Our university robotics group needs an autonomous soccer robot for the middle-size league, where teams of machines play an ordinary football on an indoor carpet. Students build one team a year, four field players and a goalkeeper, on small sponsorships. The goalkeeper should be the same machine, except that it looks across its direction of travel.

Each robot finds the ball and the goals by itself, keeps the ball with it while it drives and turns, and shoots. It carries a desktop computer that we already own: a 220 × 200 mm main board, three full-height expansion cards and a 3.5-inch disk. Its screen picture must reach a monitor at the touchline by radio. A referee must be able to stop it by hand from behind. A student swaps the batteries at half-time without tools.

We run a sheet-metal and machining workshop. There is no money for moulds or press tools, and students assemble with hand tools.

| Target or limit | Value |
|---|---|
| Robots a year | 5 |
| Floor space | 550 × 550 mm |
| Height, aerials up | 1,050 mm |
| Mass | 22 kg |
| Speed | 1.2 m/s, reached within 1 s |
| Ball | 220 mm, 430 g; league rule: at most a third of its diameter inside the robot's outline |
| Shot | 2.5 m/s, ready again in 3 s |
| Ball seen | from contact out to 7 m |
| Supply | 12 V, 110 W mean, 35 min |
| Steps in the floor | 3 mm |
| Knocks and set-downs | 5 g, any direction |
| Parts and materials, without the computer | €1,500 |

The designer's answer:

**What the ball and the knocks ask for**

The ball fixes the front. A third of 220 mm is 73 mm, so I make the recess 70 mm deep. The 5 g knocks size the structure: at 22 kg they mean 1,080 N on the whole robot. Speed and mass size the drive: 1.2 m/s in 1 s takes 26 N at the floor.

**Two wheels, and everything between them**

Three omnidirectional wheels would move the robot sideways, but they need a third motor and bridge and wheels with rollers, which I leave out to save money. Two driven wheels on one axle turn the robot on the spot. A steel ball in front and one behind, both on the middle line, keep it level.

Wheels of 150 mm need 153 rpm for 1.2 m/s. A 12 V planetary gear motor with 1.5 N m at 170 rpm gives 1.3 m/s and 2 × 1.5 / 0.075 = 40 N, so 22 kg reaches 1.2 m/s in 0.66 s. The bridges limit each motor to 7 A, about 3 N m. The motors lie in line across the robot, with their terminals 7.5 mm from the middle, which puts the wheels 303 mm apart.

A set-down at 5 g puts 540 N on a wheel. Overhung 29 mm from the gearbox face, that bends the 8 mm shaft to 315 MPa, about the yield of plain shaft steel. So a turned stainless hub carries on through the wheel into a self-aligning bearing outside it. That bearing hangs on a 9.5 mm milled aluminium bracket, set to the axle in height by a shim and in plan by wide holes.

I buy no encoders. Each wheel disc has two rings of 32 holes, a quarter pitch apart, read by reflex sensors: 128 counts a turn, or 3.7 mm of travel.

The front ball is fixed. The rear one slides 4 mm against a spring of 33 to 44 N. When the front ball climbs 3 mm, the rear dips 3 × 174/166 = 3.1 mm, and the wheels stay down.

**Holding and shooting**

Two folded steel prongs stand 234 mm apart inside, so the ball has 7 mm of play on each side. A steel arch between them touches it about 3 mm below its centre height, where it can still roll.

A shot of 2.5 m/s takes (0.43 + 0.33) × 2.5² / 2 = 2.4 J with the plunger's mass, and the return spring takes 0.5 J. A pneumatic cylinder would do it easily, but needs a bottle, a valve and refills. I choose a solenoid: 340 turns, fed from two 12,000 µF capacitors at 50 V, which hold 30 J. I estimate a mean pull of 85 N over 40 mm, or 3.4 J. Less the spring, that gives 2.8 m/s.

The kicker fits between motors and ball with little to spare. At rest its plunger is 5 mm ahead of the motors, and the nylon tip is level with the back of the recess. The yoke is 6.35 mm steel, 64 mm wide, and its 406 mm² about matches the plunger's 377 mm². A soft nitrile ring catches a kick that misses the ball. The plunger still has 6 mm to the tube's floor when it meets that ring.

The axis is 75 mm high, because the coil and its yoke hang under the base plate, whose underside is only 4 mm above the ball's centre. The tip therefore strikes some 25 mm low, and part of the push lifts the ball. That stays open: if the tested shot falls below 2.5 m/s, the tip must be made wider, to meet the ball nearer its centre.

**Base, batteries and the height of the head**

The base is a 390 mm disc of 9 mm plywood. Aluminium of 3 mm would weigh 0.97 kg before cut-outs against 0.73, with a third of the stiffness.

One large battery would let motor and kicker pulses disturb the computer. I use two 12 V, 9 Ah lead-acid batteries, which are cheap. One feeds the computer's converter, the other the motors and kicker. They stand across the middle, near the axle.

They come out to the left, over the wheel. The wheel top is at 150 mm, and a battery with its plug is 102 mm high. Four beech posts of 135 mm put the lined underside of the head at 257 mm, which leaves 5 mm. Aluminium walls of 3 mm join the posts in pairs and stop the batteries in a head-on knock.

In that knock a 5 kg head pushes each post with 61 N. At the foot that is 8.3 N m. The front pair also stops the batteries, 2 × 2.7 × 49 = 265 N at 47 mm, which makes 14.5 N m a post, only 3.9 MPa in the wood. But the tipping head adds some 90 N of pull at the rear, and one screw in end grain then takes about 380 N there and 500 N in front. The joint is the weak point.

**Seeing near and far**

A camera that looks straight ahead loses the ball at the prongs. I point a colour camera upwards into a tilted convex mirror of 150 mm, about 0.74 m above the floor, so that near ball and far goal share a picture. The mirror hangs from a 19 mm square aluminium mast and arm. With about 0.6 kg up there, 5 g gives under 15 MPa in the tube, so vibration matters more than strength. The tilt is set by hand and clamped by one M8 bolt.

The aerial for the touchline picture stands on the roof. On the arm, its 440 mm would reach 1,260 mm.

**The head and the goalkeeper**

The computer sits on a folded aluminium floor under a hood of 1.5 mm sheet, with a 92 mm fan and a hinged flap on the left. The floor has a second set of post holes, turned 90 degrees, for the goalkeeper. Two of those screws must go in before the main board, and the goalkeeper needs its own cable run.

**Making five**

Five sets a year pay for no tooling, so most of the robot is laser-cut and folded sheet. Every bend on the 1.5 and 3 mm sheet has an inner radius of one thickness. Rails and posts are sawn beech, the plate is routed, hubs, tubes and rods are turned, and wheel discs, bearing brackets and card guides are milled. The fan grille and the finned comb on the mast are printed in nylon. Only the mirror shell is spun. Motors, bearings, converter, camera, radios and switches are bought.

**Wiring, assembly and service**

Each battery carries its own 20 A fuse and keyed plug. The leads leave on the right, clear of the batteries' way out. The port cables loop from head to base at the rear, through an edged slot. A mushroom button in the rear of the hood is in series with a second stop button on the switch stand, and either one drops the relay that feeds motors and kicker.

Posts and walls go on the plate first, then drives, prongs, battery rails, kicker, rear support and boards. The computer is built on its floor and screwed to the posts. The finished hood comes down over it and takes eight M3 screws. The batteries go in last, under a hook-and-loop strap. Screws, blind rivets, circlips and solder need only hand tools; the workshop presses in the clinch nuts, standoffs and axle bearings. The plug-in boards lift out to the rear, the rearmost first, with the head in place.

**Check against the brief**

- Floor space: met, 482 mm long over prongs and rear video lead, 390 mm wide.
- Height: met, 942 mm to the aerial's tip.
- Mass: estimated at 18.8 kg, to be weighed.
- Speed and start: met by calculation, 1.3 m/s, and 1.2 m/s in 0.66 s without drag. Within the 1 s allowed, 14 N are left for the carpet's drag, which is to be tested.
- Ball rule: met, 70 of 73 mm.
- Shot: 2.8 m/s by energy, to be tested because of the low strike. Recharging should take 2 s, also to be tested.
- Ball seen from contact out to 7 m, and goals found: to be tested.
- Supply: the head's units take about 60 W, or 80 W through the converter, which leaves 30 W for driving and kicking. I allow the head 8 A. At that rate a 7 Ah battery gives at best two thirds: 7 × 2/3 / 8 = 0.58 h, or 35 min with nothing in hand. Any battery below its best misses that, and the two can change places at a swap, so both are of 9 Ah with 4.8 mm tabs, which are sold in the same case and weigh and cost a little more: 9 × 2/3 / 8 = 0.75 h, or 45 min at best. To be tested.
- Ball kept in turns, picture at the touchline: to be tested.
- Computer: met, the main board, cards and disk fit under the hood. The 220 × 200 mm board lies on a floor of 277 × 267 mm. The cards end 127 mm up, under a roof at 213 mm. The frame that holds the cards clears the rear of the hood by 2 mm, and the top of the disk's bracket is 106 mm from the middle where the sloping hood allows 110 mm.
- Battery swap without tools: met, but with only 5 mm over a lifted battery.
- Stop from behind: the button is in reach and cuts the drive, but not met while the robot rolls on.
- Goalkeeper: not met yet. The turned head fits the posts, but its cable run and the liner over its batteries are still to be laid out, and the model has neither.
- Steps of 3 mm: the travel is enough. Pushing the 25 mm front ball up the edge takes 0.86 of its load, and is to be tested.
- 5 g: to be tested, post feet first.
- Cost: not costed; every part and material must be priced before release. Two wheels, holes for encoders, lead-acid batteries, plywood and folded sheet serve it.

The drives have no seals, which indoor carpet allows, and no brake except the motor bridges. A stop button takes their supply away, and against 14 N of drag the robot then rolls on for 22 × 1.3² / 2 / 14 = 1.3 m, into someone's legs if they are there. Before release, either stop button must also brake the motors, without that supply and at no more than 3 N m each. A mean of half that, 40 N at the floor, stops the robot in 22 × 1.3² / 2 / 40 = 0.46 m. Still to be worked out are the relay contacts that put each motor across a resistor, the resistor's size for the motor's winding, and room for both on the boards. The rolling motors must not be able to hold that relay in. The model lacks this braking.

design.py (build123d, millimetres) builds the pieces and their assembly, and ends with product, the parts list, where each made piece names the folder of its shop programs. Its other words: bodies: what moves as one, the first standing still; joins: how the copies of a body hold; joints: a tree, each at 0 in the pose drawn; after: joints that move first; holds_by: the pair that keeps a setting, or hand, or load; stops: copies that meet at the end of a range; rolls: how it runs on the floor; springs: their two ends; cables: drawn only; order: each copy with the way it comes from, and how far; show: about six seconds of the product at work; slack: loose by nature, but captive; along: threaded on before the wire is fixed; yearly: how many are made in a year; spec: the ratings, loads, sizes and flows of such a product; drives: what moves each axis. Part 1 of 4:

FILE: design.py
"""Two-wheeled middle-size soccer robot with a mirror camera and a solenoid kicker. x forward, y left, z up, origin on the floor under the axle."""

import math
from functools import cache

from build123d import *


# ---------------------------------------------------------------- stock and standard holes
SHEET = 1.52  # head, turret and small brackets; every bend has an inner radius of one thickness
ARCH_SHEET = 1.9
THICK_SHEET = 3.04  # motor brackets, prongs, bay walls, leg cap, switch stand and deck plate
YOKE_SHEET = 6.35  # in the cold-forming grade S355MC, which takes that radius
PLY = 9
PCB, THICK_PCB = 1.6, 2  # the thick one for plug-in boards and the kicker board
CLEAR = {3: 3.4, 4: 4.5, 5: 5.5, 6: 6.6, 8: 9}  # clearance holes by thread
CLINCH_HOLE = {3: 4.2, 4: 5.4}
RIVET_HOLE = 3.3
RIVET_EDGE = 9.5  # from a flange's back to its rivets
FLANGE = 16
WOOD_PILOT = 2.8
SCREW_SINK = {4: 9, 6: 13.5}  # countersinks by thread; 4 mm wood screws take that of M4
GROMMET_HOLE = 16

# ---------------------------------------------------------------- base
PLATE_D = 390
PLATE_TOP = 123
PLATE_UNDER = PLATE_TOP - PLY
PLATE_FRONT = 177
WHEEL_SLOT = (136, 24)
RIM_SCREW_ANGLES = (50, 124)  # from straight ahead, on each side
STRAP_SLOT = (4, 26)
WIRE_HOLE, WIRE_ROOM, DECK_HOLE_AT = 16, 20, (158, 24)  # the steel stands back from the hole in the wood
LOOM_HOLE, LOOM_HOLE_AT = (36, 19), (-104, 89)  # one on each side
BAY_X = 4  # middle of the battery bay
POST = (35, 18, 135)
POST_Y, POST_PITCH = 109, 176
POST_SCREW_PITCH, POST_PILOT_L = 17, 32
BAY_WALL = (2 * POST_Y + POST[1], 90)  # braces two posts, and stops the batteries in a collision
WALL_SCREW_Z, WALL_SINK = (42, 82), 8.2
BAY_REACH = (POST_PITCH - POST[0]) / 2
BAY_L = 2 * (BAY_REACH - THICK_SHEET)  # takes two batteries that are each 1 over size, and the strap on both sides
DOWEL_D, DOWEL_L, DOWEL_DROP, HEAD_HOLE_L = 10, 12, 32, 44
RAIL = (133, 35, 14)
RAIL_Y = 94
RAIL_SCREW_X, RAIL_SCREW_Y, RAIL_PILOT_L = 54, 88, 11
BATTERY = (65, 151, 94)  # 12 V 9 Ah, tabs 4.8 x 0.8
BATTERY_PITCH = 65.5
BATTERY_TAB = (20, -63)
BATTERY_PLUG, BATTERY_PLUG_Y, BATTERY_POLES = (16, 16, 8), -59, 7.2  # XT60; plug, fuse holder and their leads stay on the battery, and stand no higher
STRAP, STRAP_Y = (25, 1.2), 30
STRAP_REACH = (BATTERY_PITCH + BATTERY[0]) / 2
DECK_X, DECK_W = (79, 174), 160
CONVERTER_X, CONVERTER_W, CONVERTER_H, CONVERTER_FOOT = (78, 128), 188, 108, 3
CONVERTER_TERMINALS, CONVERTER_OUTLET, CONVERTER_LEAD = (22, 27), 98, (98, 63)
CONVERTER_SCREWS = [(x, y) for x in (86, 116) for y in (-62, 62)]

# ---------------------------------------------------------------- drive: z runs outward along the axle from the gear motor's face
WHEEL_D = 150
AXLE_Z = WHEEL_D / 2
MOTOR_FACE = 122
MOTOR_D, GEARBOX_L, MOTOR_L = 42, 41.5, 67  # 42 mm planetary gear motor: boss 25, four M4 on 32, shaft 8 with a flat
MOTOR_BOSS, MOTOR_PCD = 25, 32
SHAFT_D, SHAFT_L, SHAFT_FLAT = 8, 22, 3
DRIVE_UP = PLATE_UNDER - AXLE_Z
MOTOR_BRACKET = (76, 45, 24)  # width, reach under the plate, drop under the axle
MOTOR_BOLTS = [(x, y) for x in (-29, 29) for y in (86, 104)]
HUB_START, HUB_BOSS_D, HUB_BORE_L, SET_SCREW_Z = 4, 20, 20, 11
SET_SCREW, SET_SCREW_CORE = (5, 6), 4.2
HUB_FLANGE_D, HUB_FLANGE_T, HUB_SPIGOT_D, HUB_NECK_D = 40, 6, 16, 11.5
DISC_Z, DISC_T, TREAD_T, TREAD_WRAP = 23, 12.7, 4, 359.7
DISC_D = WHEEL_D - 2 * TREAD_T
WHEEL_Y = 151
WHEEL_PCD = 30
ENCODER_HOLE = 5  # the disc is anodised, not painted: it looks black, and gives the sensors' infrared back
ENCODER_RINGS = [(40, 16, 0), (50, 32, 0), (60, 32, 360 / 128)]  # radius, holes, phase: calibration, A, B
SENSOR_H, SENSOR_GAP = 6, 1  # CNY70 reflex sensors
HANGER_Z, HANGER_T = DISC_Z + DISC_T + SENSOR_GAP + SENSOR_H + PCB, 9.53
HANGER_BAR, HANGER_STEM = (128, 19), (44, 26)  # bar length and height; stem width and drop
HANGER_SHIM = 0.76  # the hanger is set to the axle: in height by the choice of this shim, in plan by wide holes in the plate
HANGER_TOP = DRIVE_UP - HANGER_SHIM
HANGER_LIP_D, HANGER_BOLT_X, HANGER_BOLT_HOLE = 18, 28, (4, 3.3, 11.5, 14)  # M4: core, length of thread and of hole
BEARING, BEARING_SEAT, BEARING_STUB = (8, 22, 7), (22.01, 7.5), 8.005  # self-aligning 108: tight on a stub of 8 k5, and free to slide in a seat of 22 H7
BEARING_RACE = 13  # where its rings part
BEARING_Z = HANGER_Z
AXLE_CLIP = (7.6, 1.1)  # DIN 471 groove for 8, as wide as the stock tool
HUB_END = 54.5
PICKUP = (36, 48)
PICKUP_AT = (50, 12)
PICKUP_HOLES, PICKUP_PLUG = [(-7, 17), (7, 17)], (0, 2)

# ---------------------------------------------------------------- supports
FRONT_SUPPORT_X, REAR_SUPPORT_X = 166, -174  # both on the middle line, so that the wheels carry alike when it brakes
BALL_D, CASTOR_H, CASTOR_STEM = 25, 32, 12
LEG_D, LEG_BORE, LEG_FLANGE, LEG_PCD = 20, 12, (40, 6), 29
SUPPORT_TRAVEL = 4  # the rear ball gives way to a bump, so that the wheels stay down; the nut on its slide sets it just to the floor
LEG_L = PLATE_UNDER - CASTOR_H - SUPPORT_TRAVEL
SLIDE_D, SLIDE_L, SLIDE_STEM = 11.95, 58, (6, 46, 16)  # stem: M6, length, length of thread
SUPPORT_SPRING_D, SUPPORT_WIRE, SUPPORT_COILS, SUPPORT_FREE = 11, 1.3, 10, 45  # its nut holds 33 N, which a start at rated torque does not overcome
SUPPORT_SPRING_L, SPRING_HOLE = PLATE_TOP - CASTOR_H - SLIDE_L, 13
M8_CORE, M8_TAP_L, M8_DRILL_L = 6.8, 14, 17

# ---------------------------------------------------------------- prongs and arch
PRONG_Y, PRONG_TOP = 120, PLATE_UNDER - PLY
PRONG_X = (42, 252)
PRONG_DROP = (76, 57)  # depth at the root and at the tip
PRONG_FLANGE = (24, 223)  # width, front end
PRONG_SLIT = (32, 6, 194)  # under the top, width, rear end
PRONG_NOTCH_X = 108
PRONG_EYES = [(240, 20), (240, 45)]
PRONG_BOLTS, PRONG_BOLT_Y = (56, 120, 138), 105  # M6
PRONG_SPACER = (108, 24)
RECESS = 70
ARCH_X, ARCH_R = (153, 238), 135
ARCH_HOLE, ARCH_HOLE_AT = 30, (184, 76)
ARCH_RIVETS = (166, 190, 214)

# ---------------------------------------------------------------- kicker: x along the axis
KICK_STROKE = 40
YOKE_X, YOKE_L, YOKE_W, YOKE_DROP = 80, 71, 64, 30
YOKE_FOOT = (30, 12)  # carries the front castor: width, and reach ahead of it
YOKE_SCREWS = [(x, y) for x in (99, 130) for y in (-18, 18)]
TUBE_D, TUBE_BORE, TUBE_FLANGE, TUBE_L, TUBE_FLOOR = 25, 22, (31, 3), 78, 5
TUBE_X = YOKE_X - TUBE_FLANGE[1]
TUBE_CLIP = (23.9, 1.3)  # DIN 471 groove for 25
TUBE_CLIP_Z = TUBE_FLANGE[1] + YOKE_L + 0.3
VENT_D, VENT_PCD = 3, 17  # the air ahead of the plunger leaves through the tube's floor
BOBBIN_D, BOBBIN_BORE, BOBBIN_CORE, BOBBIN_L, BOBBIN_CHEEK = 54, 25.3, 28.5, 57.5, 3
BOBBIN_X = YOKE_X + YOKE_SHEET
BOBBIN_SLOT, BOBBIN_SLOT_END = 3.2, 16  # for the winding's inner end
BOBBIN_SCREW, BOBBIN_SCREW_R, BOBBIN_DIMPLE = (4, 8), 21, (4.2, 0.8, 1.15)  # keys the bobbin and presses it on the rear leg; dimple: diameter, depth, and depth of the screw's tip
COIL_D, COIL_L, COIL_WRAP = 52, BOBBIN_L - 2 * BOBBIN_CHEEK, 0.3
PLUNGER_D, PLUNGER_L, PLUNGER_FLANGE, SPRING_SEAT = 21.9, 78, (54, 4), (15, 25)
BUFFER, BUFFER_SHORE = (50, 34, 10), 50  # soft nitrile, Shore A: it spares the yoke when a kick misses the ball, and stops the plunger short of the tube's floor
PLUNGER_X = YOKE_X - BUFFER[2] - KICK_STROKE - PLUNGER_FLANGE[1]
PLUNGER_FRONT = PLUNGER_X + PLUNGER_L
ROD_BORE, ROD_D, ROD_HEAD = 10, 9.8, (25, 3)
ROD_PILOT, PILOT_HOLE = (7.98, 8), (8, 7.8, 9, 9.5)  # centres the rod in the plunger; the hole's size, drill, reamed and drilled length
ROD_STUD, TIP_STUD, ROD_RELIEF = (6, 12), (6, 8), (4.6, 2)  # M6 at both ends
ROD_HOLE, TIP_HOLE = (6, 5, 22, 24), (6, 5, 9.5, 11.5)  # the holes' core, length of thread and of hole
SPANNER_HOLE, FLANGE_HOLES_R, HEAD_HOLES_R = 3, 14, 8.5  # for the pin spanners that tighten the rod in the plunger
ROD_X = PLUNGER_FRONT - SPRING_SEAT[1]
RETURN_BUFFER, RETURN_SHORE = (ROD_HEAD[0], 10.5, 8), 80  # hard nitrile, Shore A: it stops the plunger short of the motors
TIP_X = TUBE_X + TUBE_L + RETURN_BUFFER[2] + ROD_HEAD[1]
TIP_D, TIP_L, TIP_R = 25, PRONG_X[1] - RECESS - TIP_X, 3
ROD_L = TIP_X - ROD_X
SPRING_D, SPRING_WIRE, SPRING_COILS, SPRING_FREE = 14, 1.1, 14, 80
SPRING_L = TUBE_X + TUBE_L - TUBE_FLOOR - ROD_X

# ---------------------------------------------------------------- boards on the base
BOARD_HOLE = 3.2
BACKPLANE, BACKPLANE_X, BACKPLANE_LIFT = (80, 124), -109.5, 5
BACKPLANE_HOLES = [(x, y) for x in (-29, 29) for y in (-57, 57)]
SLOTS = [26, 9, -8, -25]  # sockets, from the backplane's middle
PIN_PITCH, PIN_COUNT, SOCKET_H = 2.54, 10, 8.5
CARD = (136, 72)
GUIDE, GUIDE_Y, GUIDE_SLOT, GUIDE_SCREW_PITCH = (84, 12, 52), 71, (2.4, 3.5), 34  # so low that a board lifts clear under the head, and leaves to the rear
GUIDE_PILOT, LAMP_PILOT_L = (3.2, 12), 10
LAMP_BOARD, LAMP_BOARD_UP, LAMP_PLUG_X = (150, 28), 38, -51
POWER_BOARD, POWER_BOARD_X, POWER_BOARD_DROP = (112, 124), -92, 10
POWER_BOARD_HOLES = [(BACKPLANE_X + x - POWER_BOARD_X, y) for x, y in BACKPLANE_HOLES]
TERMINAL_PITCH, TERMINAL_Z, HEADER_Z, HEADER_DEPTH = 5.08, 6, 4.5, 5  # screw terminals and angled headers: where a wire ends in them
BACKPLANE_PLUGS = {"kicker": (-33, -34), "lamps": (-33, 34)}
MOTOR_BOARD_PLUGS = {"left": -39, "supply": 0, "right": 39}  # along the top edge, as on the next two
ENCODER_BOARD_PLUGS = {"left": -52, "right": 52}
CONNECTION_PLUGS = {"parallel": 6, "serial": 46}
POWER_BOARD_PLUGS = {"battery": -20, "stop": -4, "motors": -20, "bus": -3, "coil": 34}  # along the left, right and front edges
CAPACITOR, CAPACITOR_PINS, CAPACITORS = (35, 45), (10, 2), [(-14, -4), (-14, 32)]  # snap-in: pins 10 apart in holes of 2
BOARD_REST, BOARD_REST_AT = (10, 8.4, POWER_BOARD_DROP), (45, 24)  # stuck under the plate, it backs the coil's terminal
GUARD = (122, 134, 63)
GUARD_TABS, GUARD_TAB, GUARD_SCREW_Y, GUARD_SLIT = (-44, 18), (16, 26), 84, 8
STAND_X, STAND_Y, STAND_H = (-108, -70), 164, 84
STAND_FOOT, STAND_TOP_Y, STAND_TIP_X = 38, 119, -160
STAND_SCREWS = [(-99, 143), (-79, 143)]
ROCKER_CUT, ROCKERS = (19.4, 13), [(-90, 128.5), (-90, 144.5)]
STOP_HOLE, STOP_AT = 12.2, (-120, 132)

# ---------------------------------------------------------------- head: heights from the underside of its floor
HEAD_Z = PLATE_TOP + POST[2]
HOOD_X, HOOD_HALF = (-154, 126), 135
HOOD_MID = sum(HOOD_X) / 2
SKIRT, ROOF, SLOPE = 82, 215, 26
SIN, COS, TAN = (f(math.radians(SLOPE)) for f in (math.sin, math.cos, math.tan))
SLOPE_L = (ROOF - SKIRT) / COS
ROOF_HALF = HOOD_HALF - (ROOF - SKIRT) * TAN
SKIRT_RIVETS, SLOPE_RIVETS, ROOF_RIVET_Y = (15, 69), (16, 74, 132), 35
FLOOR_SIDE, FLOOR_TAB, HOOD_SCREW_Z = 27, (24, 17), 10
HOOD_SCREW_X, FRONT_TAB_Y, REAR_TAB_Y = (-66, 54), 62, 100
FLOOR_SLOT, FLOOR_SLOTS = (18, 50, 5), [(CONVERTER_LEAD[0], 43), (-126, -101)]  # they pass the main board's power plug and the 26-way port plug, and clear the posts with the head turned too
LINER, LINER_Y = (128, 240, 0.8), 15  # keeps the batteries' tabs off the floor while they are lifted over the wheel
FLAP_L, FLAP_BOTTOM, FLAP_UP, FLAP_R, FLAP_GAP = 232, 17, 121, 14, 1
FLAP_REST, FLAP_REST_AT, FLAP_OPEN = (20, 16.8, 12), (62, 162), 166  # the open flap lies on this rubber foot, 7 degrees past its balance and clear of the aerial
SHOULDER_VENT = (8, 4, 89)  # behind the flap: width, and from where to where up the shoulder
HINGE, HINGE_PITCH, HINGE_LEAF, HINGE_KNUCKLE = (34, 30), 156, 0.9, 3.7
HINGE_HOLES = (10, 9)  # along and from the pin
CATCH, CATCH_Z = (22, 12), 42
FINGER_HOLE, FINGER_HOLE_Z = 16, 50
FAN_Z, FAN, FAN_PITCH, FAN_BORE = 55, (92, 25), 82.5, 88  # 92 mm fan, holes on 82.5
GRILLE_D, GRILLE_H, GRILLE_EAR, GRILLE_BAR = 96, 12, (13, 3), (2.5, 4.5)
PORT_D, PORT_Z = 48, 137
PORT_WINDOW, PORT_WINDOW_AT = (70, 90), (45, 70)
MUSHROOM_HOLE, MUSHROOM_Z = 22.3, 152  # 22 mm emergency stop in the rear gable
MUSHROOM_HEAD, MUSHROOM_COLLAR, MUSHROOM_NECK, MUSHROOM_NUT, MUSHROOM_BLOCK = (40, 19, 39), (29.5, 11), (22, 13), (29, 6, 2), (10, 38, 47)
VIDEO_SOCKET_AT, VIDEO_PLUG_L = (-62, 203), 62
VIDEO_THREAD, VIDEO_HOLE, VIDEO_NUT = (8, 0.5), 8.3, (10, 2.5)  # 8 mm round socket with six poles for VGA: red, green, blue, both syncs and ground
ROOF_GROMMET_X = 74

# ---------------------------------------------------------------- computer
MAIN_BOARD_X, MAIN_BOARD_W, MAIN_BOARD_Z = (-132, 88), 200, 14
MAIN_BOARD_HOLES = [(x, y) for x in (-122, 78) for y in (-66, 90)]
PC_SLOTS = [18 + 20.32 * k for k in range(3)]  # PCI slot pitch
PC_CARD_SIZES = [(170, 96), (135, 104), (150, 88)]  # graphics, frame grabber, network: length, and height over the fingers' edge
FINGERS_Z = MAIN_BOARD_Z + PCB + 7  # of a card that is pushed home
PC_BRACKET, PC_TAB, PC_TAB_UP, PC_TAB_SCREW = (0.8, 120), 11.4, 100.4, 5.08  # full-height PCI bracket: its tab over the fingers' edge, and its screw behind its face
FRAME_X, FRAME_Y, FRAME_H = -134.5, (6, 84), FINGERS_Z + PC_TAB_UP
FRAME_WINDOW, TAB_PILOT = (12, 84), 2.3
FRAME_HOLE_X = FRAME_X - RIVET_EDGE
SMA, RADIO_AERIAL = (6.35, 0.706, 9), (9, 38, 85)  # 1/4-36 socket on the network card; its aerial: diameter, reach through the gable's window, height
DISK, DISK_HOLES = (147, 26, 101.6), (44.45, 95.25)  # 3.5 inch disk, underside holes
DISK_THREAD, DISK_SCREW_L, DISK_CLEAR = (3.5, 0.794), 6.35, 4  # 6-32 UNC, as in SFF-8301
DISK_AT, DISK_PAD = (4, 75), (10, 3.7, 2)
DISK_BRACKET, DISK_BRACKET_Y = (110, 130), -104

# ---------------------------------------------------------------- turret, mast and mirror
LEAN = 9.5
LEAN_SIN, LEAN_COS, LEAN_TAN = (f(math.radians(LEAN)) for f in (math.sin, math.cos, math.tan))
MAST, MAST_WALL, MAST_X = 19.05, 1.5, 26  # x of its middle at the roof
MAST_START = 5
MAST_SPACER = (10, 10)
CHEEK_Y = MAST / 2 + MAST_SPACER[1] + SHEET
CHEEK_KNEE = ROOF + (ROOF_HALF - CHEEK_Y) / TAN
CHEEK_TOP, CHEEK_R = (390, 375), 18  # rear and front
CHEEK_FOOT_RIVETS, CHEEK_FOOT_UP, CHEEK_FRONT_RIVETS = (38, 86), 14, (14, 50, 86)
FOOT_X, FOOT_FLANGE, FOOT_TAB = (24, 104), 21, (44, 36)
FOOT_RIVETS, FOOT_TAB_RIVETS = [(x, y) for x in (38, 92) for y in (-38, 38)], (14, 28)
NOSE_H, NOSE_HOLE, NOSE_HOLE_UP = 93, 30, 28
CAMERA_AT, CAMERA_D, CAMERA_TILT = (102, 349), 62, 11
CAMERA_WINGS, LENS = (77, 30, 26), (22, 34, 47)  # lens ring: diameter, from, to
CAMERA_HOLE = 2 * math.sqrt((CAMERA_D / 2) ** 2 - (CHEEK_Y - SHEET) ** 2)  # the round body seats in both cheeks
MAST_BOLT_Z, CLAMP_BOLT_AT = 372, (136, 364)
ARM_TOP, ARM_FRONT = 561, 182
ARM_UNDER = ARM_TOP - MAST
GUSSET_FOOT, GUSSET_TIP, GUSSET_KNEE, GUSSET_R = 470, (172, 541), 522, 28
GUSSET_MAST_RIVETS, GUSSET_ARM_RIVETS = (482, 530), (86, 108, 160)
STUD_X, PIVOT_Z, STUD_L, STUD_EYE = 130, 493, 60, (18, 9)  # DIN 444 M8, form LB
BRACE_TOP, BRACE_W, BRACE_FRONT, BRACE_TAB = 519.5, 16, 161, 24
SLEEVE_D, SLEEVE_BORE = 13, 8.5
COMB_Z, COMB_X, COMB_FIN, COMB_FINS, COMB_PITCH, COMB_SPINE = 505, (-42, 2), (2, 30), 10, 13.5, 4
COMB_BOSS, COMB_PILOT = 15, 3.4
MIRROR_D, MIRROR_TILT = 155, 26
SHELL_T = 1.21
SHELL_FLAT_R, SHELL_STEP_R, SHELL_STEP, SHELL_DEPTH = 42, 68, 10, 20  # back
MIRROR_PIVOT = (-22, 15)  # behind the mirror's middle and above its back
GLASS_D, GLASS_R, GLASS_T = 150, 150, 3
GASKET = (147, 138, 3)
LUG_W, LUG_FOOT, LUG_RIVET_PITCH = 26, 20, 13

# ---------------------------------------------------------------- roof units
TRANSMITTER_X, TRANSMITTER_W, TRANSMITTER_H, TRANSMITTER_FOOT = (-152, -62), 96, 29, 2
TRANSMITTER_SCREWS = [(x, y) for x in (-128, -76) for y in (-34, 34)]
PAD_X, PAD_W, PAD_T = (-160, -62), 92, 6
PAD_Z = ROOF + TRANSMITTER_FOOT + TRANSMITTER_H
VIDEO_BOX_X, VIDEO_BOX_W, VIDEO_BOX_H = (-165, -71), 88, 27
TAPE_X, TAPE, TAPE_END = -86, (19, 0.4), 56
AERIAL_AT, AERIAL_LEAN, AERIAL_PULL = (-66, 54, 238), 4.3, 81

# ---------------------------------------------------------------- places
UP, DOWN, FORE, AFT, LEFT, RIGHT = (0, 0, 1), (0, 0, -1), (1, 0, 0), (-1, 0, 0), (0, 1, 0), (0, -1, 0)
ON_END = (Align.CENTER, Align.CENTER, Align.MIN)
HANGING = (Align.CENTER, Align.CENTER, Align.MAX)
OVER = Rot(180, 0, 0)
SIDES = (1, -1)


def facing(at, way, x_dir=None):
    return Location(Plane(at, x_dir=x_dir, z_dir=way))


def lifted(places, by):
    return [place * Pos(0, 0, by) for place in places]


def behind(places, grip):
    """Where nuts sit on screws that pass through a stack."""
    return [place * Pos(0, 0, -grip) * OVER for place in places]


def from_above(points, z=PLATE_TOP):
    return [Pos(x, y, z) for x, y in points]


def from_below(points, z=PLATE_UNDER):
    return [Pos(x, y, z) * OVER for x, y in points]


def both_sides(points):
    return [(x, side * y) for side in SIDES for x, y in points]


def square(pitch_x, pitch_y):
    return [(x * pitch_x / 2, y * pitch_y / 2) for x in SIDES for y in SIDES]


def ring(d, z, count=4, start=45):
    return [Rot(0, 0, start + 360 / count * k) * Pos(d / 2, 0, z) for k in range(count)]


def on_skirt(side, x, z):
    return HEAD * facing((x, side * HOOD_HALF, z), (0, side, 0), (-side, 0, 0))


def on_slope(side, x, up):
    return HEAD * facing((x, side * (HOOD_HALF - up * SIN), SKIRT + up * COS), (0, side * COS, SIN), (-side, 0, 0))


def mast_x(z, face=0):
    """x of the mast's middle, front (1) or rear (-1) face at a height of the head."""
    return MAST_X + (z - ROOF) * LEAN_TAN + face * MAST / 2 / LEAN_COS


def nose_x(z):
    return HOOD_X[1] + (z - ROOF) * LEAN_TAN


def on_mast(z):
    return MAST_PLACE * Pos(0, 0, (z - ROOF) / LEAN_COS)


PLATE = Pos(0, 0, PLATE_UNDER)
HEAD = Pos(0, 0, HEAD_Z)
DRIVES = [facing((0, side * MOTOR_FACE, AXLE_Z), (0, side, 0), (-side, 0, 0)) for side in SIDES]
RIM_SCREWS = [Rot(0, 0, side * angle) * facing((PLATE_D / 2, 0, PLATE_TOP - PLY / 2), FORE) for side in SIDES for angle in RIM_SCREW_ANGLES]
POST_POINTS = [(BAY_X + x, y) for x, y in square(POST_PITCH, 2 * POST_Y)]
POSTS = [Pos(x, y, PLATE_TOP) * Rot(0, 0, 0 if y < 0 else 180) for x, y in POST_POINTS]
POST_SCREWS = from_below([(x + side * POST_SCREW_PITCH / 2, y) for x, y in POST_POINTS for side in SIDES])
DOWEL_IN_POST = facing((0, -DOWEL_L / 2, POST[2] - DOWEL_DROP), RIGHT, UP)
BAY_WALLS = [facing((BAY_X + side * BAY_L / 2, 0, PLATE_TOP), (side, 0, 0), (0, side, 0)) for side in SIDES]
WALL_SCREWS = [wall * Pos(side * POST_Y, z) * OVER for wall in BAY_WALLS for side in SIDES for z in WALL_SCREW_Z]
RAILS = [Pos(BAY_X, side * RAIL_Y, PLATE_TOP) * Rot(0, 0, 90 - 90 * side) for side in SIDES]
RAIL_SCREWS = from_below(both_sides([(BAY_X + side * RAIL_SCREW_X, RAIL_SCREW_Y) for side in SIDES]))
BATTERIES = from_above([(BAY_X + side * BATTERY_PITCH / 2, 0) for side in SIDES])
FUSE_HOLDERS = [place * Pos(*BATTERY_TAB, BATTERY[2]) for place in BATTERIES]
BATTERY_PLUGS = [place * Pos(0, BATTERY_PLUG_Y, BATTERY[2]) for place in BATTERIES]
STRAP_SLOTS = [(BAY_X + side * STRAP_REACH, STRAP_Y) for side in SIDES]
CHARGING_PLUG = Pos(BAY_X + BAY_REACH + 10, -POST_Y - POST[1] / 2 - 5, HEAD_Z - 32) * Rot(90, 0, 0)
DECK_TOP = PLATE_TOP + THICK_SHEET
CONVERTER = Pos(sum(CONVERTER_X) / 2, 0, DECK_TOP)
CONVERTER_WASHERS = from_below(CONVERTER_SCREWS)
BRACKET_BOLTS = from_above(both_sides(MOTOR_BOLTS))
MOTOR_SCREWS = [drive * place for drive in DRIVES for place in ring(MOTOR_PCD, THICK_SHEET)]
SET_SCREWS = [drive * facing((SHAFT_FLAT + SET_SCREW[1], 0, SET_SCREW_Z), FORE) for drive in DRIVES]
WHEEL_SCREWS = [drive * place for drive in DRIVES for place in ring(WHEEL_PCD, DISC_Z + DISC_T + SHEET)]
HANGERS = [drive * Pos(0, 0, HANGER_Z + HANGER_T) * Rot(0, 180, 0) for drive in DRIVES]
HANGER_SHIMS = [Pos(0, side * (MOTOR_FACE + HANGER_Z + HANGER_T / 2), AXLE_Z + HANGER_TOP) * Rot(0, 0, 90 - 90 * side) for side in SIDES]
HANGER_WASHERS = from_above(both_sides([(side * HANGER_BOLT_X, MOTOR_FACE + HANGER_Z + HANGER_T / 2) for side in SIDES]))
PICKUPS = [drive * Pos(side * PICKUP_AT[0], PICKUP_AT[1], HANGER_Z) * Rot(0, 180, 0) for drive, side in zip(DRIVES, SIDES)]
PICKUP_SCREWS = [place * Pos(x, y, PCB) for place in PICKUPS for x, y in PICKUP_HOLES]
CASTORS = from_above([(FRONT_SUPPORT_X, 0), (REAR_SUPPORT_X, 0)], CASTOR_H)
LEG = CASTORS[1] * Pos(0, 0, SUPPORT_TRAVEL)
LEG_CAP = Pos(REAR_SUPPORT_X, 0, PLATE_TOP)
LEG_SCREWS = [LEG_CAP * place for place in ring(LEG_PCD, THICK_SHEET, 3, 0)]
PRONGS = [Pos(0, side * PRONG_Y, PRONG_TOP) for side in SIDES]
PRONG_SPACERS = from_above(both_sides([(PRONG_X[0] + PRONG_SPACER[0] / 2, PRONG_BOLT_Y)]), PRONG_TOP)
PRONG_SCREWS = from_above(both_sides([(x, PRONG_BOLT_Y) for x in PRONG_BOLTS]))
ARCH = Pos(0, 0, PRONG_TOP)
ARCH_RIVET_PLACES = from_above(both_sides([(x, PRONG_BOLT_Y) for x in ARCH_RIVETS]), PRONG_TOP + ARCH_SHEET)
YOKE = Pos(YOKE_X, 0, AXLE_Z)
YOKE_SCREW_PLACES = from_above(YOKE_SCREWS, DECK_TOP)
KICKER = facing((0, 0, AXLE_Z), FORE, UP)
BOBBIN = KICKER * Pos(0, 0, BOBBIN_X)
BOBBIN_KEY = BOBBIN * Pos(BOBBIN_SCREW_R, 0, BOBBIN_L)  # above the axis, where the yoke's legs hardly spring
FLANGE_HOLES, HEAD_HOLES = [OVER * place for place in ring(2 * FLANGE_HOLES_R, 0, 2)], ring(2 * HEAD_HOLES_R, ROD_L, 2)
BACKPLANE_PLACE = Pos(BACKPLANE_X, 0, PLATE_TOP + BACKPLANE_LIFT)
BOARD_POINTS = [(BACKPLANE_X + x, y) for x, y in BACKPLANE_HOLES]
BACKPLANE_SCREWS = from_above(BOARD_POINTS, PLATE_TOP + BACKPLANE_LIFT + PCB)
SOCKETS = [BACKPLANE_PLACE * Pos(x, 0, PCB) for x in SLOTS]
CARD_OFFSET = PIN_PITCH + THICK_PCB  # from a socket's middle to the back of its board
CARDS = [socket * facing((CARD_OFFSET, 0, SOCKET_H), AFT, RIGHT) for socket in SOCKETS[:3]]
GUIDES = [Pos(BACKPLANE_X, side * GUIDE_Y, PLATE_TOP) for side in SIDES]
GUIDE_SCREWS = from_below(both_sides([(BACKPLANE_X + side * GUIDE_SCREW_PITCH / 2, GUIDE_Y) for side in SIDES]))
LAMP_BOARD_PLACE = facing((BACKPLANE_X - GUIDE[0] / 2, 0, PLATE_TOP + LAMP_BOARD_UP), AFT, RIGHT)
LAMP_BOARD_HOLES = [(side * GUIDE_Y, 0) for side in SIDES]
LAMP_BOARD_SCREWS = [LAMP_BOARD_PLACE * Pos(x, y, PCB) for x, y in LAMP_BOARD_HOLES]
POWER_BOARD_PLACE = Pos(POWER_BOARD_X, 0, PLATE_UNDER - POWER_BOARD_DROP) * OVER
POWER_BOARD_SCREWS = [POWER_BOARD_PLACE * Pos(x, y, THICK_PCB) for x, y in POWER_BOARD_HOLES]
CAPACITOR_PLACES = [POWER_BOARD_PLACE * Pos(x, y, THICK_PCB) for x, y in CAPACITORS]
GUARD_PLACE = Pos(POWER_BOARD_X, 0, PLATE_UNDER - GUARD[2])
GUARD_GROMMET = POWER_BOARD_PLACE * facing((GUARD[0] / 2, POWER_BOARD_PLUGS["coil"], THICK_PCB + TERMINAL_Z), FORE)
GUARD_SCREWS = from_above(both_sides([(POWER_BOARD_X + x, GUARD_SCREW_Y) for x in GUARD_TABS]))
STAND = Pos(0, STAND_Y, PLATE_TOP)
STAND_SCREW_PLACES = from_below(STAND_SCREWS)
ROCKER_PLACES = from_above(ROCKERS, PLATE_TOP + STAND_H)
STOP_BUTTON = Pos(*STOP_AT, PLATE_TOP + STAND_H)

FLOOR_TOP = HEAD_Z + SHEET
HEAD_SCREWS = from_above(POST_POINTS, FLOOR_TOP)
KEEPER_HOLES = from_above([(BAY_X + x, y) for x, y in square(2 * POST_Y, POST_PITCH)], FLOOR_TOP)  # for the head turned 90 degrees: two of its screws then go in before the main board, and its loom is not drawn
GABLES = [HEAD * facing((HOOD_X[1], 0, 0), AFT, RIGHT), HEAD * facing((HOOD_X[0], 0, 0), FORE, LEFT)]
SEAM_X = (HOOD_X[1] - RIVET_EDGE, HOOD_X[0] + RIVET_EDGE)
GABLE_RIVETS = [[*[on_skirt(side, x, z) for side in SIDES for z in SKIRT_RIVETS], *[on_slope(side, x, up) for side in SIDES for up in SLOPE_RIVETS],
                 *[HEAD * Pos(x, side * ROOF_RIVET_Y, ROOF) for side in SIDES]] for x in SEAM_X]
SIDE_SCREWS = [on_skirt(side, x, HOOD_SCREW_Z) for side in SIDES for x in HOOD_SCREW_X]
GABLE_SCREWS = [[gable * Pos(side * y, HOOD_SCREW_Z) * OVER for side in SIDES] for gable, y in zip(GABLES, (FRONT_TAB_Y, REAR_TAB_Y))]
HOOD_SCREWS = SIDE_SCREWS + GABLE_SCREWS[0] + GABLE_SCREWS[1]
ROOF_GROMMET = HEAD * Pos(ROOF_GROMMET_X, 0, ROOF)
HINGES = [on_slope(1, HOOD_MID + side * HINGE_PITCH / 2, FLAP_UP - FLAP_GAP / 2) for side in SIDES]
HINGE_RIVETS, FLAP_RIVETS = ([hinge * Pos(side * HINGE_HOLES[0], leaf * HINGE_HOLES[1], HINGE_LEAF) for hinge in HINGES for side in SIDES] for leaf in SIDES)
CATCHES = [on_skirt(1, x, CATCH_Z) * Rot(0, 0, turn) for x, turn in zip(SEAM_X, (0, 180))]
CATCH_SCREWS = lifted(CATCHES, SHEET + 0.5)
GRILLE = GABLES[0] * Pos(0, FAN_Z) * OVER
FAN_PLACE = GRILLE * Pos(0, 0, -SHEET - FAN[1])
FAN_SCREWS = [GRILLE * Pos(x, y, GRILLE_EAR[1]) for x, y in square(FAN_PITCH, FAN_PITCH)]
PORT_PLUG = GABLES[0] * Pos(0, PORT_Z) * OVER
MUSHROOM = GABLES[1] * Pos(0, MUSHROOM_Z) * OVER * Rot(0, 0, 90)
VIDEO_SOCKET = GABLES[1] * Pos(*VIDEO_SOCKET_AT) * OVER
MAIN_BOARD = HEAD * Pos(0, 0, MAIN_BOARD_Z)
MAIN_STANDOFFS = from_above(MAIN_BOARD_HOLES, HEAD_Z)
PC_CARDS = [HEAD * Pos(FRAME_X, y, 0) for y in PC_SLOTS]
PC_CARD_SCREWS = from_above([(FRAME_X - PC_TAB_SCREW, y + 7) for y in PC_SLOTS], HEAD_Z + FRAME_H + PC_BRACKET[0])
SMA_SOCKET = facing((0, 7, PORT_WINDOW_AT[1]), AFT, UP)
FRAME_RIVETS = from_below([(FRAME_HOLE_X, FRAME_Y[0] + 10), (FRAME_HOLE_X, FRAME_Y[1] - 10)], HEAD_Z)
DISK_PLACE = HEAD * facing((DISK_AT[0], DISK_BRACKET_Y + DISK_PAD[2], DISK_AT[1]), LEFT, AFT)
DISK_PADS = [DISK_PLACE * Pos(x, y) * OVER for x, y in square(*DISK_HOLES)]
DISK_SCREWS = lifted(DISK_PADS, DISK_PAD[2] + SHEET)
DISK_RIVETS = from_below([(DISK_AT[0] + k * 42, DISK_BRACKET_Y - RIVET_EDGE) for k in (-1, 0, 1)], HEAD_Z)

MAST_PLACE = HEAD * Pos(MAST_X, 0, ROOF) * Rot(0, LEAN, 0)
FOOT = HEAD * Pos(0, 0, ROOF)
FOOT_RIVET_PLACES = from_above(FOOT_RIVETS, HEAD_Z + ROOF + SHEET)
MAST_FOOT_RIVETS = [MAST_PLACE * facing((-MAST / 2 - SHEET, 0, z), AFT) for z in FOOT_TAB_RIVETS]
NOSE = HEAD * facing((HOOD_X[1], 0, ROOF), (-LEAN_COS, 0, LEAN_SIN), RIGHT)
CHEEK_RIVETS = [[*[on_slope(side, x, SLOPE_L + CHEEK_FOOT_UP) for x in CHEEK_FOOT_RIVETS],
                 *[on_slope(side, nose_x(ROOF + up * COS) - RIVET_EDGE, SLOPE_L + up) for up in CHEEK_FRONT_RIVETS]] for side in SIDES]
TURRET_BOLTS = [HEAD * facing((x, -CHEEK_Y, z), RIGHT) for x, z in ((mast_x(MAST_BOLT_Z), MAST_BOLT_Z), CLAMP_BOLT_AT)]
MAST_SPACERS = [HEAD * facing((mast_x(MAST_BOLT_Z), side * MAST / 2, MAST_BOLT_Z), (0, side, 0)) for side in SIDES]
CAMERA = HEAD * Pos(CAMERA_AT[0], 0, CAMERA_AT[1]) * Rot(0, CAMERA_TILT, 0)
ARM = HEAD * Pos(0, 0, ARM_TOP - MAST / 2)
GUSSETS = [HEAD * facing((0, y, 0), RIGHT, FORE) for y in (MAST / 2 + SHEET, -MAST / 2)]
GUSSET_POINTS = [*[(mast_x(z), z) for z in GUSSET_MAST_RIVETS], *[(x, ARM_TOP - MAST / 2) for x in GUSSET_ARM_RIVETS]]
GUSSET_RIVETS = [HEAD * facing((x, side * (MAST / 2 + SHEET), z), (0, side, 0)) for side in SIDES for x, z in GUSSET_POINTS]
COMB = on_mast(COMB_Z)
COMB_SCREW = COMB * facing((MAST / 2 + SHEET, 0, 0), FORE)
STUD = HEAD * Pos(STUD_X, 0, 0)
PIVOT = STUD * Pos(0, 0, PIVOT_Z)
MIRROR = PIVOT * Rot(0, -MIRROR_TILT, 0) * Pos(-MIRROR_PIVOT[0], 0, -MIRROR_PIVOT[1]) * OVER  # z runs from the shell's back to the glass
LUGS = [PIVOT * Rot(0, -MIRROR_TILT, 0) * Rot(0, 0, turn) * Pos(0, STUD_EYE[1] / 2, -MIRROR_PIVOT[1]) for turn in (0, 180)]
LUG_RIVETS = [lug * Pos(side * LUG_RIVET_PITCH / 2, LUG_FOOT - 6, SHEET) for lug in LUGS for side in SIDES]
PIVOT_BOLT = PIVOT * facing((0, -STUD_EYE[1] / 2 - SHEET, 0), RIGHT)
TRANSMITTER = HEAD * Pos(sum(TRANSMITTER_X) / 2, 0, ROOF)
TRANSMITTER_SCREW_PLACES = from_below(TRANSMITTER_SCREWS, HEAD_Z + ROOF - SHEET)
AERIAL_FOOT = HEAD * Pos(*AERIAL_AT)
AERIAL = AERIAL_FOOT * Pos(0, 0, 9) * Rot(0, -AERIAL_LEAN, 0)


# ---------------------------------------------------------------- features that many pieces share
def drill(places, d, own=Location(), deep=6):
    """Holes in the piece that is being built, where fasteners stand in the robot; own is the piece's place there."""
    with Locations(*[own.inverse() * place for place in places]):
        Cylinder(d / 2, 2 * deep, mode=Mode.SUBTRACT)


def countersink(places, own, size=4, sink=None):
    with Locations(*[own.inverse() * place for place in places]):
        CounterSinkHole(CLEAR[size] / 2, (sink or SCREW_SINK[size]) / 2, PLY, counter_sink_angle=90)


def blind_hole(place, d, deep):
    """A drilled hole with its 118 degree point."""
    with Locations(place):
        Cylinder(d / 2, deep, align=HANGING, mode=Mode.SUBTRACT)
    with Locations(place * Pos(0, 0, -deep)):
        Cone(0, d / 2, 0.3 * d, align=HANGING, mode=Mode.SUBTRACT)


def tapped_hole(place, d, core, thread_l, drill_l):
    blind_hole(place, core, drill_l)
    with Locations(place):
        Cylinder(d / 2, thread_l, align=HANGING, mode=Mode.SUBTRACT)


def block(xs, ys, zs, mode=Mode.ADD):
    with Locations((sum(xs) / 2, sum(ys) / 2, sum(zs) / 2)):
        Box(abs(xs[1] - xs[0]), abs(ys[1] - ys[0]), abs(zs[1] - zs[0]), mode=mode)


def outline(*corners):
    """A face through corners (x, y) or (x, y, radius)."""
    with BuildSketch() as face:
        with BuildLine():
            Polyline(*[corner[:2] for corner in corners], close=True)
        make_face()
        for x, y, radius in (corner for corner in corners if len(corner) > 2):
            fillet(face.vertices().sort_by_distance((x, y, 0))[0], radius)
    return face.sketch


def bent_section(points, t=SHEET, radius=None):
    """Section of bent sheet: one face follows the points, and the metal lies to their left."""
    line, radius = [Vector(*point) for point in points], t if radius is None else radius
    ways = [(b - a).normalized() for a, b in zip(line, line[1:])]
    lefts = [Vector(-way.Y, way.X) for way in ways]
    other = [p + (a + b) * (t / (1 + a.dot(b))) for p, a, b in zip(line, lefts[:1] + lefts, lefts + lefts[-1:])]
    turns = [0, *[math.copysign(1, a.cross(b).Z) for a, b in zip(ways, ways[1:])], 0]
    near = [(p.X, p.Y, radius + t * (turn > 0)) if turn else (p.X, p.Y) for p, turn in zip(line, turns)]
    far = [(p.X, p.Y, radius + t * (turn < 0)) if turn else (p.X, p.Y) for p, turn in zip(other, turns)]
    return outline(*near, *far[::-1])


def setback(angle=90, t=SHEET):
    """From a flange's outer corner to where its bend begins."""
    return 2 * t * math.tan(math.radians(angle / 2))


def flange(a, b, height, angle=90, lip=0):
    """A flange bent up from a sheet on z = 0, along the outer corner line a to b, with the sheet to its left; lip: a second one, bent outward."""
    way = Vector(*b) - Vector(*a)
    top = (height * math.cos(math.radians(angle)), height * math.sin(math.radians(angle)))
    with BuildPart() as part:
        with BuildSketch(Plane(Vector(*b), x_dir=(way.Y, -way.X, 0), z_dir=-way)):
            add(bent_section([(-setback(angle) - 1, 0), (0, 0), top, *([(lip, height)] if lip else [])]))
        extrude(amount=way.length)
    return part.part


def turned(*profile):
    """A solid of revolution about z through corners (radius, z) or (radius, z, fillet)."""
    with BuildPart() as part:
        with BuildSketch(Plane.XZ):
            add(outline(*profile))
        revolve(axis=Axis.Z)
    return part.part


@cache
def flat_ring(outside, bore, thick):
    with BuildPart() as part:
        with BuildSketch():
            Circle(outside / 2)
            Circle(bore / 2, mode=Mode.SUBTRACT)
        extrude(amount=thick)
    return part.part


def bare_board(size, holes=(), middle=(0, 0), thick=PCB):
    with BuildPart() as board:
        with BuildSketch():
            with Locations(middle):
                RectangleRounded(*size, 2)
            for hole in holes:
                with Locations(hole):
                    Circle(BOARD_HOLE / 2, mode=Mode.SUBTRACT)
        extrude(amount=thick)
    return board.part


# ---------------------------------------------------------------- base
def make_base_plate():
    with BuildPart() as plate:
        with BuildSketch() as plan:
            Circle(PLATE_D / 2)
            with Locations((PLATE_FRONT, 0)):
                Rectangle(PLATE_D, PLATE_D, align=(Align.MIN, Align.CENTER), mode=Mode.SUBTRACT)
            with Locations(*both_sides([(0, WHEEL_Y)])):
                RectangleRounded(*WHEEL_SLOT, 4, mode=Mode.SUBTRACT)
            with Locations(*STRAP_SLOTS):
                SlotOverall(*STRAP_SLOT[::-1], rotation=90, mode=Mode.SUBTRACT)
            with Locations(*both_sides([LOOM_HOLE_AT])):
                SlotOverall(*LOOM_HOLE, mode=Mode.SUBTRACT)
            with Locations(DECK_HOLE_AT):
                Circle(WIRE_HOLE / 2, mode=Mode.SUBTRACT)
        extrude(plan.sketch, amount=PLY)
        drill(YOKE_SCREW_PLACES + CONVERTER_WASHERS + LEG_SCREWS, CLEAR[4], PLATE, 20)
        drill(HANGER_WASHERS, CLEAR[5], PLATE, 20)
        drill([LEG_CAP], SPRING_HOLE, PLATE, 20)
        drill(BACKPLANE_SCREWS, CLEAR[3], PLATE, 20)
        countersink(BRACKET_BOLTS + GUARD_SCREWS, PLATE)
        countersink(PRONG_SCREWS, PLATE, 6)
        countersink(POST_SCREWS + RAIL_SCREWS + GUIDE_SCREWS + STAND_SCREW_PLACES, PLATE)
        for screw in RIM_SCREWS:
            blind_hole(PLATE.inverse() * screw, TAB_PILOT, LAMP_PILOT_L)
    return plate.part


def make_post():
    with BuildPart() as post:
        Box(*POST, align=ON_END)
        blind_hole(Pos(0, 0, POST[2]), CLEAR[5], HEAD_HOLE_L)
        drill([DOWEL_IN_POST], DOWEL_D, deep=POST[1])
        for side in SIDES:
            blind_hole(Pos(side * POST_SCREW_PITCH / 2, 0, 0) * OVER, WOOD_PILOT, POST_PILOT_L)
        drill([facing((0, 0, z), FORE) for z in WALL_SCREW_Z], WOOD_PILOT, deep=POST[0])
    return post.part


def make_bay_wall():
    with BuildPart() as wall:
        with BuildSketch():
            RectangleRounded(*BAY_WALL, 3, align=(Align.CENTER, Align.MIN))
        extrude(amount=THICK_SHEET)
        countersink(WALL_SCREWS[:4], BAY_WALLS[0], sink=WALL_SINK)
    return wall.part


def make_battery_rail():
    with BuildPart() as rail:
        Box(*RAIL, align=ON_END)
        for screw in RAIL_SCREWS[:2]:
            blind_hole(RAILS[0].inverse() * screw * Pos(0, 0, -PLY), WOOD_PILOT, RAIL_PILOT_L)
    return rail.part


def make_deck_plate():
    own = Pos(0, 0, PLATE_TOP)
    with BuildPart() as deck:
        with BuildSketch():
            with Locations((sum(DECK_X) / 2, 0)):
                RectangleRounded(DECK_X[1] - DECK_X[0], DECK_W, 3)
            with Locations(DECK_HOLE_AT):
                Circle(WIRE_ROOM / 2, mode=Mode.SUBTRACT)
        extrude(amount=THICK_SHEET)
        drill(YOKE_SCREW_PLACES + CONVERTER_WASHERS, CLEAR[4], own, 20)
    return deck.part


def leg_profile():
    r, (flange_d, flange_t) = LEG_D / 2, LEG_FLANGE
    under = LEG_L - flange_t
    return [(r - 0.5, 0), (r, 0.5), (r, under - 2), (r + 2, under), (flange_d / 2, under), (flange_d / 2, LEG_L - 0.5), (flange_d / 2 - 0.5, LEG_L)]


def make_support_leg():
    bore = LEG_BORE / 2
    with BuildPart() as leg:
        add(turned((bore, 0), *leg_profile(), (bore, LEG_L)))
        drill(LEG_SCREWS, 4, LEG, 20)
    return leg.part


def slide_profile():
    """Radius and z from the stem's end to the castor's."""
    r, (stem_d, stem_l, _) = SLIDE_D / 2, SLIDE_STEM
    top = SLIDE_L + stem_l
    return [(stem_d / 2 - 0.7, top), (stem_d / 2, top - 0.7), (stem_d / 2, SLIDE_L), (r - 0.4, SLIDE_L), (r, SLIDE_L - 0.4), (r, 0)]


def make_castor_slide():
    with BuildPart() as slide:
        add(turned((0, SLIDE_L + SLIDE_STEM[1]), *slide_profile(), (0, 0)))
        tapped_hole(OVER, 8, M8_CORE, M8_TAP_L, M8_DRILL_L)
    return slide.part


def make_support_spring():
    return flat_ring(SUPPORT_SPRING_D, SUPPORT_SPRING_D - 2 * SUPPORT_WIRE, SUPPORT_SPRING_L)


def make_leg_cap():
    with BuildPart() as cap:
        add(flat_ring(LEG_FLANGE[0], CLEAR[6], THICK_SHEET))
        drill(LEG_SCREWS, CLEAR[4], LEG_CAP)
    return cap.part


@cache
def make_left_prong():
    (root, tip), (width, flange_end), (slit_drop, slit, slit_end) = PRONG_X, PRONG_FLANGE, PRONG_SLIT
    neck = -2 * THICK_SHEET - 1
    with BuildPart() as prong:
        with BuildSketch(Plane.YZ.offset(root)):
            add(bent_section([(0, -PRONG_DROP[0]), (0, 0), (-width, 0)], THICK_SHEET))
        extrude(amount=tip - root)
        with BuildSketch(Plane.XZ.offset(-1)) as side:
            add(outline((root, 1), (root, -PRONG_DROP[0], 4), (tip, -PRONG_DROP[1], 11), (tip, -slit_drop - slit / 2, 5), (slit_end, -slit_drop - slit / 2, 2.5),
                        (slit_end, -slit_drop + slit / 2, 2.5), (tip, -slit_drop + slit / 2, 3), (tip, neck, 17), (flange_end, neck), (flange_end, 1)))
            with Locations((PRONG_NOTCH_X, -PRONG_DROP[0] + 3)):
                Circle(7, mode=Mode.SUBTRACT)
            with Locations(*[(x, -drop) for x, drop in PRONG_EYES]):
                Circle(CLEAR[4] / 2, mode=Mode.SUBTRACT)
        extrude(side.sketch, amount=width + 2, dir=RIGHT, mode=Mode.INTERSECT)
        drill(PRONG_SCREWS[:len(PRONG_BOLTS)], CLEAR[6], PRONGS[0], 25)
        drill(ARCH_RIVET_PLACES[:len(ARCH_RIVETS)], RIVET_HOLE, PRONGS[0])
    return prong.part


def make_right_prong():
    with BuildPart() as prong:
        add(mirror(make_left_prong(), Plane.XZ, mode=Mode.PRIVATE))
    return prong.part


def make_prong_spacer():
    with BuildPart() as spacer:
        Box(*PRONG_SPACER, PLY, align=ON_END)
        drill(PRONG_SCREWS[:len(PRONG_BOLTS)], CLEAR[6], PRONG_SPACERS[0], 25)
    return spacer.part


def make_ball_arch():
    with BuildPart() as arch:
        with BuildSketch() as plan:
            with Locations((sum(ARCH_X) / 2, 0)):
                Rectangle(ARCH_X[1] - ARCH_X[0], 2 * PRONG_Y)
            with Locations((PRONG_X[1] - RECESS + ARCH_R, 0)):
                Circle(ARCH_R, mode=Mode.SUBTRACT)
            with Locations((DECK_HOLE_AT[0] - WIRE_ROOM, DECK_HOLE_AT[1])):
                SlotCenterToCenter(2 * WIRE_ROOM, WIRE_ROOM, mode=Mode.SUBTRACT)  # for the converter's leads
            fillet([corner for corner in plan.vertices() if abs(corner.X - DECK_HOLE_AT[0]) > 1], 3)
            with Locations(*both_sides([ARCH_HOLE_AT])):
                Circle(ARCH_HOLE / 2, mode=Mode.SUBTRACT)
        extrude(amount=ARCH_SHEET)
        drill(ARCH_RIVET_PLACES, RIVET_HOLE, ARCH)
    return arch.part

def make_switch_stand():
    reach, bend = STAND_TOP_Y - STAND_Y, -setback(t=THICK_SHEET) - 1
    with BuildPart() as stand:
        with BuildSketch(Plane.YZ.offset(STAND_X[0])):
            add(bent_section([(-STAND_FOOT, 0), (0, 0), (0, STAND_H), (reach, STAND_H)], THICK_SHEET))
        extrude(amount=STAND_X[1] - STAND_X[0])
        with BuildSketch(Plane.XY.offset(STAND_H - THICK_SHEET)):
            add(outline((STAND_X[0], bend), (STAND_TIP_X, reach + 8, 3), (STAND_TIP_X, reach, 3), (STAND_X[0], reach)))
        extrude(amount=THICK_SHEET, dir=UP)
        with Locations(*[STAND.inverse() * place for place in ROCKER_PLACES]):
            Box(*ROCKER_CUT, 3 * THICK_SHEET, mode=Mode.SUBTRACT)
        drill([STOP_BUTTON], STOP_HOLE, STAND)
        drill(STAND_SCREW_PLACES, CLINCH_HOLE[4], STAND, 15)
    return stand.part


# ---------------------------------------------------------------- drives
def make_motor_bracket():
    width, reach, drop = MOTOR_BRACKET
    with BuildPart() as bracket:
        with BuildSketch(Plane.YZ):
            add(bent_section([(DRIVE_UP, THICK_SHEET - reach), (DRIVE_UP, THICK_SHEET), (-drop, THICK_SHEET)], THICK_SHEET))
        extrude(amount=width / 2, both=True)
        fillet(bracket.edges().filter_by(Axis.Z).group_by(Axis.Y)[0], 20)
        drill([DRIVES[0]], MOTOR_BOSS + 0.3, DRIVES[0])
        drill(MOTOR_SCREWS[:4], CLEAR[4], DRIVES[0])
        drill(BRACKET_BOLTS[:4], CLEAR[4], DRIVES[0], 15)
    return bracket.part


def hub_profile():
    """Radius and z from the motor's end to the bearing's."""
    boss, rim, spigot, neck, stub = (d / 2 for d in (HUB_BOSS_D, HUB_FLANGE_D, HUB_SPIGOT_D - 0.04, HUB_NECK_D, BEARING_STUB))
    back, nose = DISC_Z - HUB_FLANGE_T, DISC_Z + DISC_T + SHEET
    return [(boss - 0.5, HUB_START), (boss, HUB_START + 0.5), (boss, back), (rim - 0.5, back), (rim, back + 0.5), (rim, DISC_Z - 0.5), (rim - 0.5, DISC_Z), (spigot, DISC_Z),
            (spigot, nose - 0.5), (spigot - 0.5, nose), (neck, nose), (neck, BEARING_Z), (stub, BEARING_Z), (stub, HUB_END - 0.4), (stub - 0.4, HUB_END)]


def make_wheel_hub():
    with BuildPart() as hub:
        add(turned((0, HUB_START), *hub_profile(), (0, HUB_END)))
        with Locations((0, 0, BEARING_Z + BEARING[2])):
            add(flat_ring(BEARING[0] + 1, *AXLE_CLIP), mode=Mode.SUBTRACT)
        tapped_hole(Pos(0, 0, HUB_START) * OVER, SHAFT_D, SHAFT_D - 0.2, HUB_BORE_L, HUB_BORE_L + 1)  # reamed for the motor's shaft
        with Locations(facing((0, 0, SET_SCREW_Z), FORE)):
            Cylinder(SET_SCREW[0] / 2, HUB_BOSS_D, align=ON_END, mode=Mode.SUBTRACT)
        drill(ring(WHEEL_PCD, DISC_Z), 4, deep=HUB_FLANGE_T)
    return hub.part


def make_wheel_disc():
    with BuildPart() as disc:
        with BuildSketch():
            Circle(DISC_D / 2)
            Circle(HUB_SPIGOT_D / 2, mode=Mode.SUBTRACT)
            with PolarLocations(WHEEL_PCD / 2, 4, 45):
                Circle(CLEAR[4] / 2, mode=Mode.SUBTRACT)
            for radius, count, phase in ENCODER_RINGS:
                with PolarLocations(radius, count, phase):
                    Circle(ENCODER_HOLE / 2, mode=Mode.SUBTRACT)
        extrude(amount=DISC_T)
    return disc.part


def make_tread():
    """A rubber strip, laid round the disc and butted at the top."""
    with BuildPart() as tread:
        with BuildSketch(Plane.YZ):
            with Locations((DISC_D / 2, 0)):
                Rectangle(TREAD_T, DISC_T, align=Align.MIN)
        revolve(axis=Axis.Z, revolution_arc=TREAD_WRAP)
    return tread.part


def make_wheel_washer():
    with BuildPart() as washer:
        add(flat_ring(HUB_FLANGE_D, HUB_SPIGOT_D + 0.4, SHEET))
        drill(ring(WHEEL_PCD, 0), CLEAR[4])
    return washer.part


def hanger_outline():
    (bar, bar_h), (stem, drop) = HANGER_BAR, HANGER_STEM
    half = [(stem / 2, -drop, 2), (stem / 2, DRIVE_UP - bar_h, 5), (bar / 2, DRIVE_UP - bar_h, 2), (bar / 2, HANGER_TOP, 1)]
    return outline(*half, *[(-x, y, r) for x, y, r in half[::-1]])


HANGER_PICKUP_HOLES = [(side * PICKUP_AT[0] + x, PICKUP_AT[1] + y) for side in SIDES for x, y in PICKUP_HOLES]


def make_bearing_hanger():
    with BuildPart() as hanger:
        extrude(hanger_outline(), amount=HANGER_T, dir=UP)
        with Locations((0, 0, HANGER_T)):
            CounterBoreHole(HANGER_LIP_D / 2, BEARING_SEAT[0] / 2, BEARING_SEAT[1])
        with Locations(*HANGER_PICKUP_HOLES):
            Hole(3 / 2)
        for side in SIDES:
            tapped_hole(facing((side * HANGER_BOLT_X, HANGER_TOP, HANGER_T / 2), LEFT), *HANGER_BOLT_HOLE)
    return hanger.part


def make_hanger_shim():
    with BuildPart() as shim:
        with BuildSketch():
            RectangleRounded(HANGER_BAR[0] - 2, HANGER_T, 1)
            with GridLocations(2 * HANGER_BOLT_X, 1, 2, 1):
                Circle(CLEAR[4] / 2, mode=Mode.SUBTRACT)
        extrude(amount=HANGER_SHIM)
    return shim.part


def make_encoder_pickup():
    return bare_board(PICKUP, PICKUP_HOLES)


# ---------------------------------------------------------------- kicker
def make_kicker_yoke():
    foot_top, foot_end, side, neck = CASTOR_H + YOKE_SHEET - AXLE_Z, FRONT_SUPPORT_X + YOKE_FOOT[1] - YOKE_X, YOKE_W / 2, YOKE_FOOT[0] / 2
    half = [(neck, -AXLE_Z), (neck, -YOKE_DROP + 6, 2), (side, -YOKE_DROP + 14, 6), (side, DRIVE_UP + 1)]
    with BuildPart() as yoke:
        with BuildSketch(Plane.XZ):
            add(bent_section([(foot_end, foot_top), (YOKE_L, foot_top), (YOKE_L, DRIVE_UP), (0, DRIVE_UP), (0, -YOKE_DROP)], YOKE_SHEET))
        extrude(amount=YOKE_W / 2, both=True)
        with BuildSketch(Plane.YZ.offset(-1)) as front:
            add(outline(*half, *[(-corner[0], *corner[1:]) for corner in half[::-1]]))
        extrude(front.sketch, amount=foot_end + 2, dir=FORE, mode=Mode.INTERSECT)
        fillet(yoke.edges().filter_by(Axis.Z).group_by(Axis.X)[-1], 10)
        drill([KICKER], TUBE_D + 0.3, YOKE, 200)
        drill(YOKE_SCREW_PLACES + [BOBBIN_KEY], 4, YOKE, 20)
        drill(CASTORS[:1], 8, YOKE, 10)
    return yoke.part
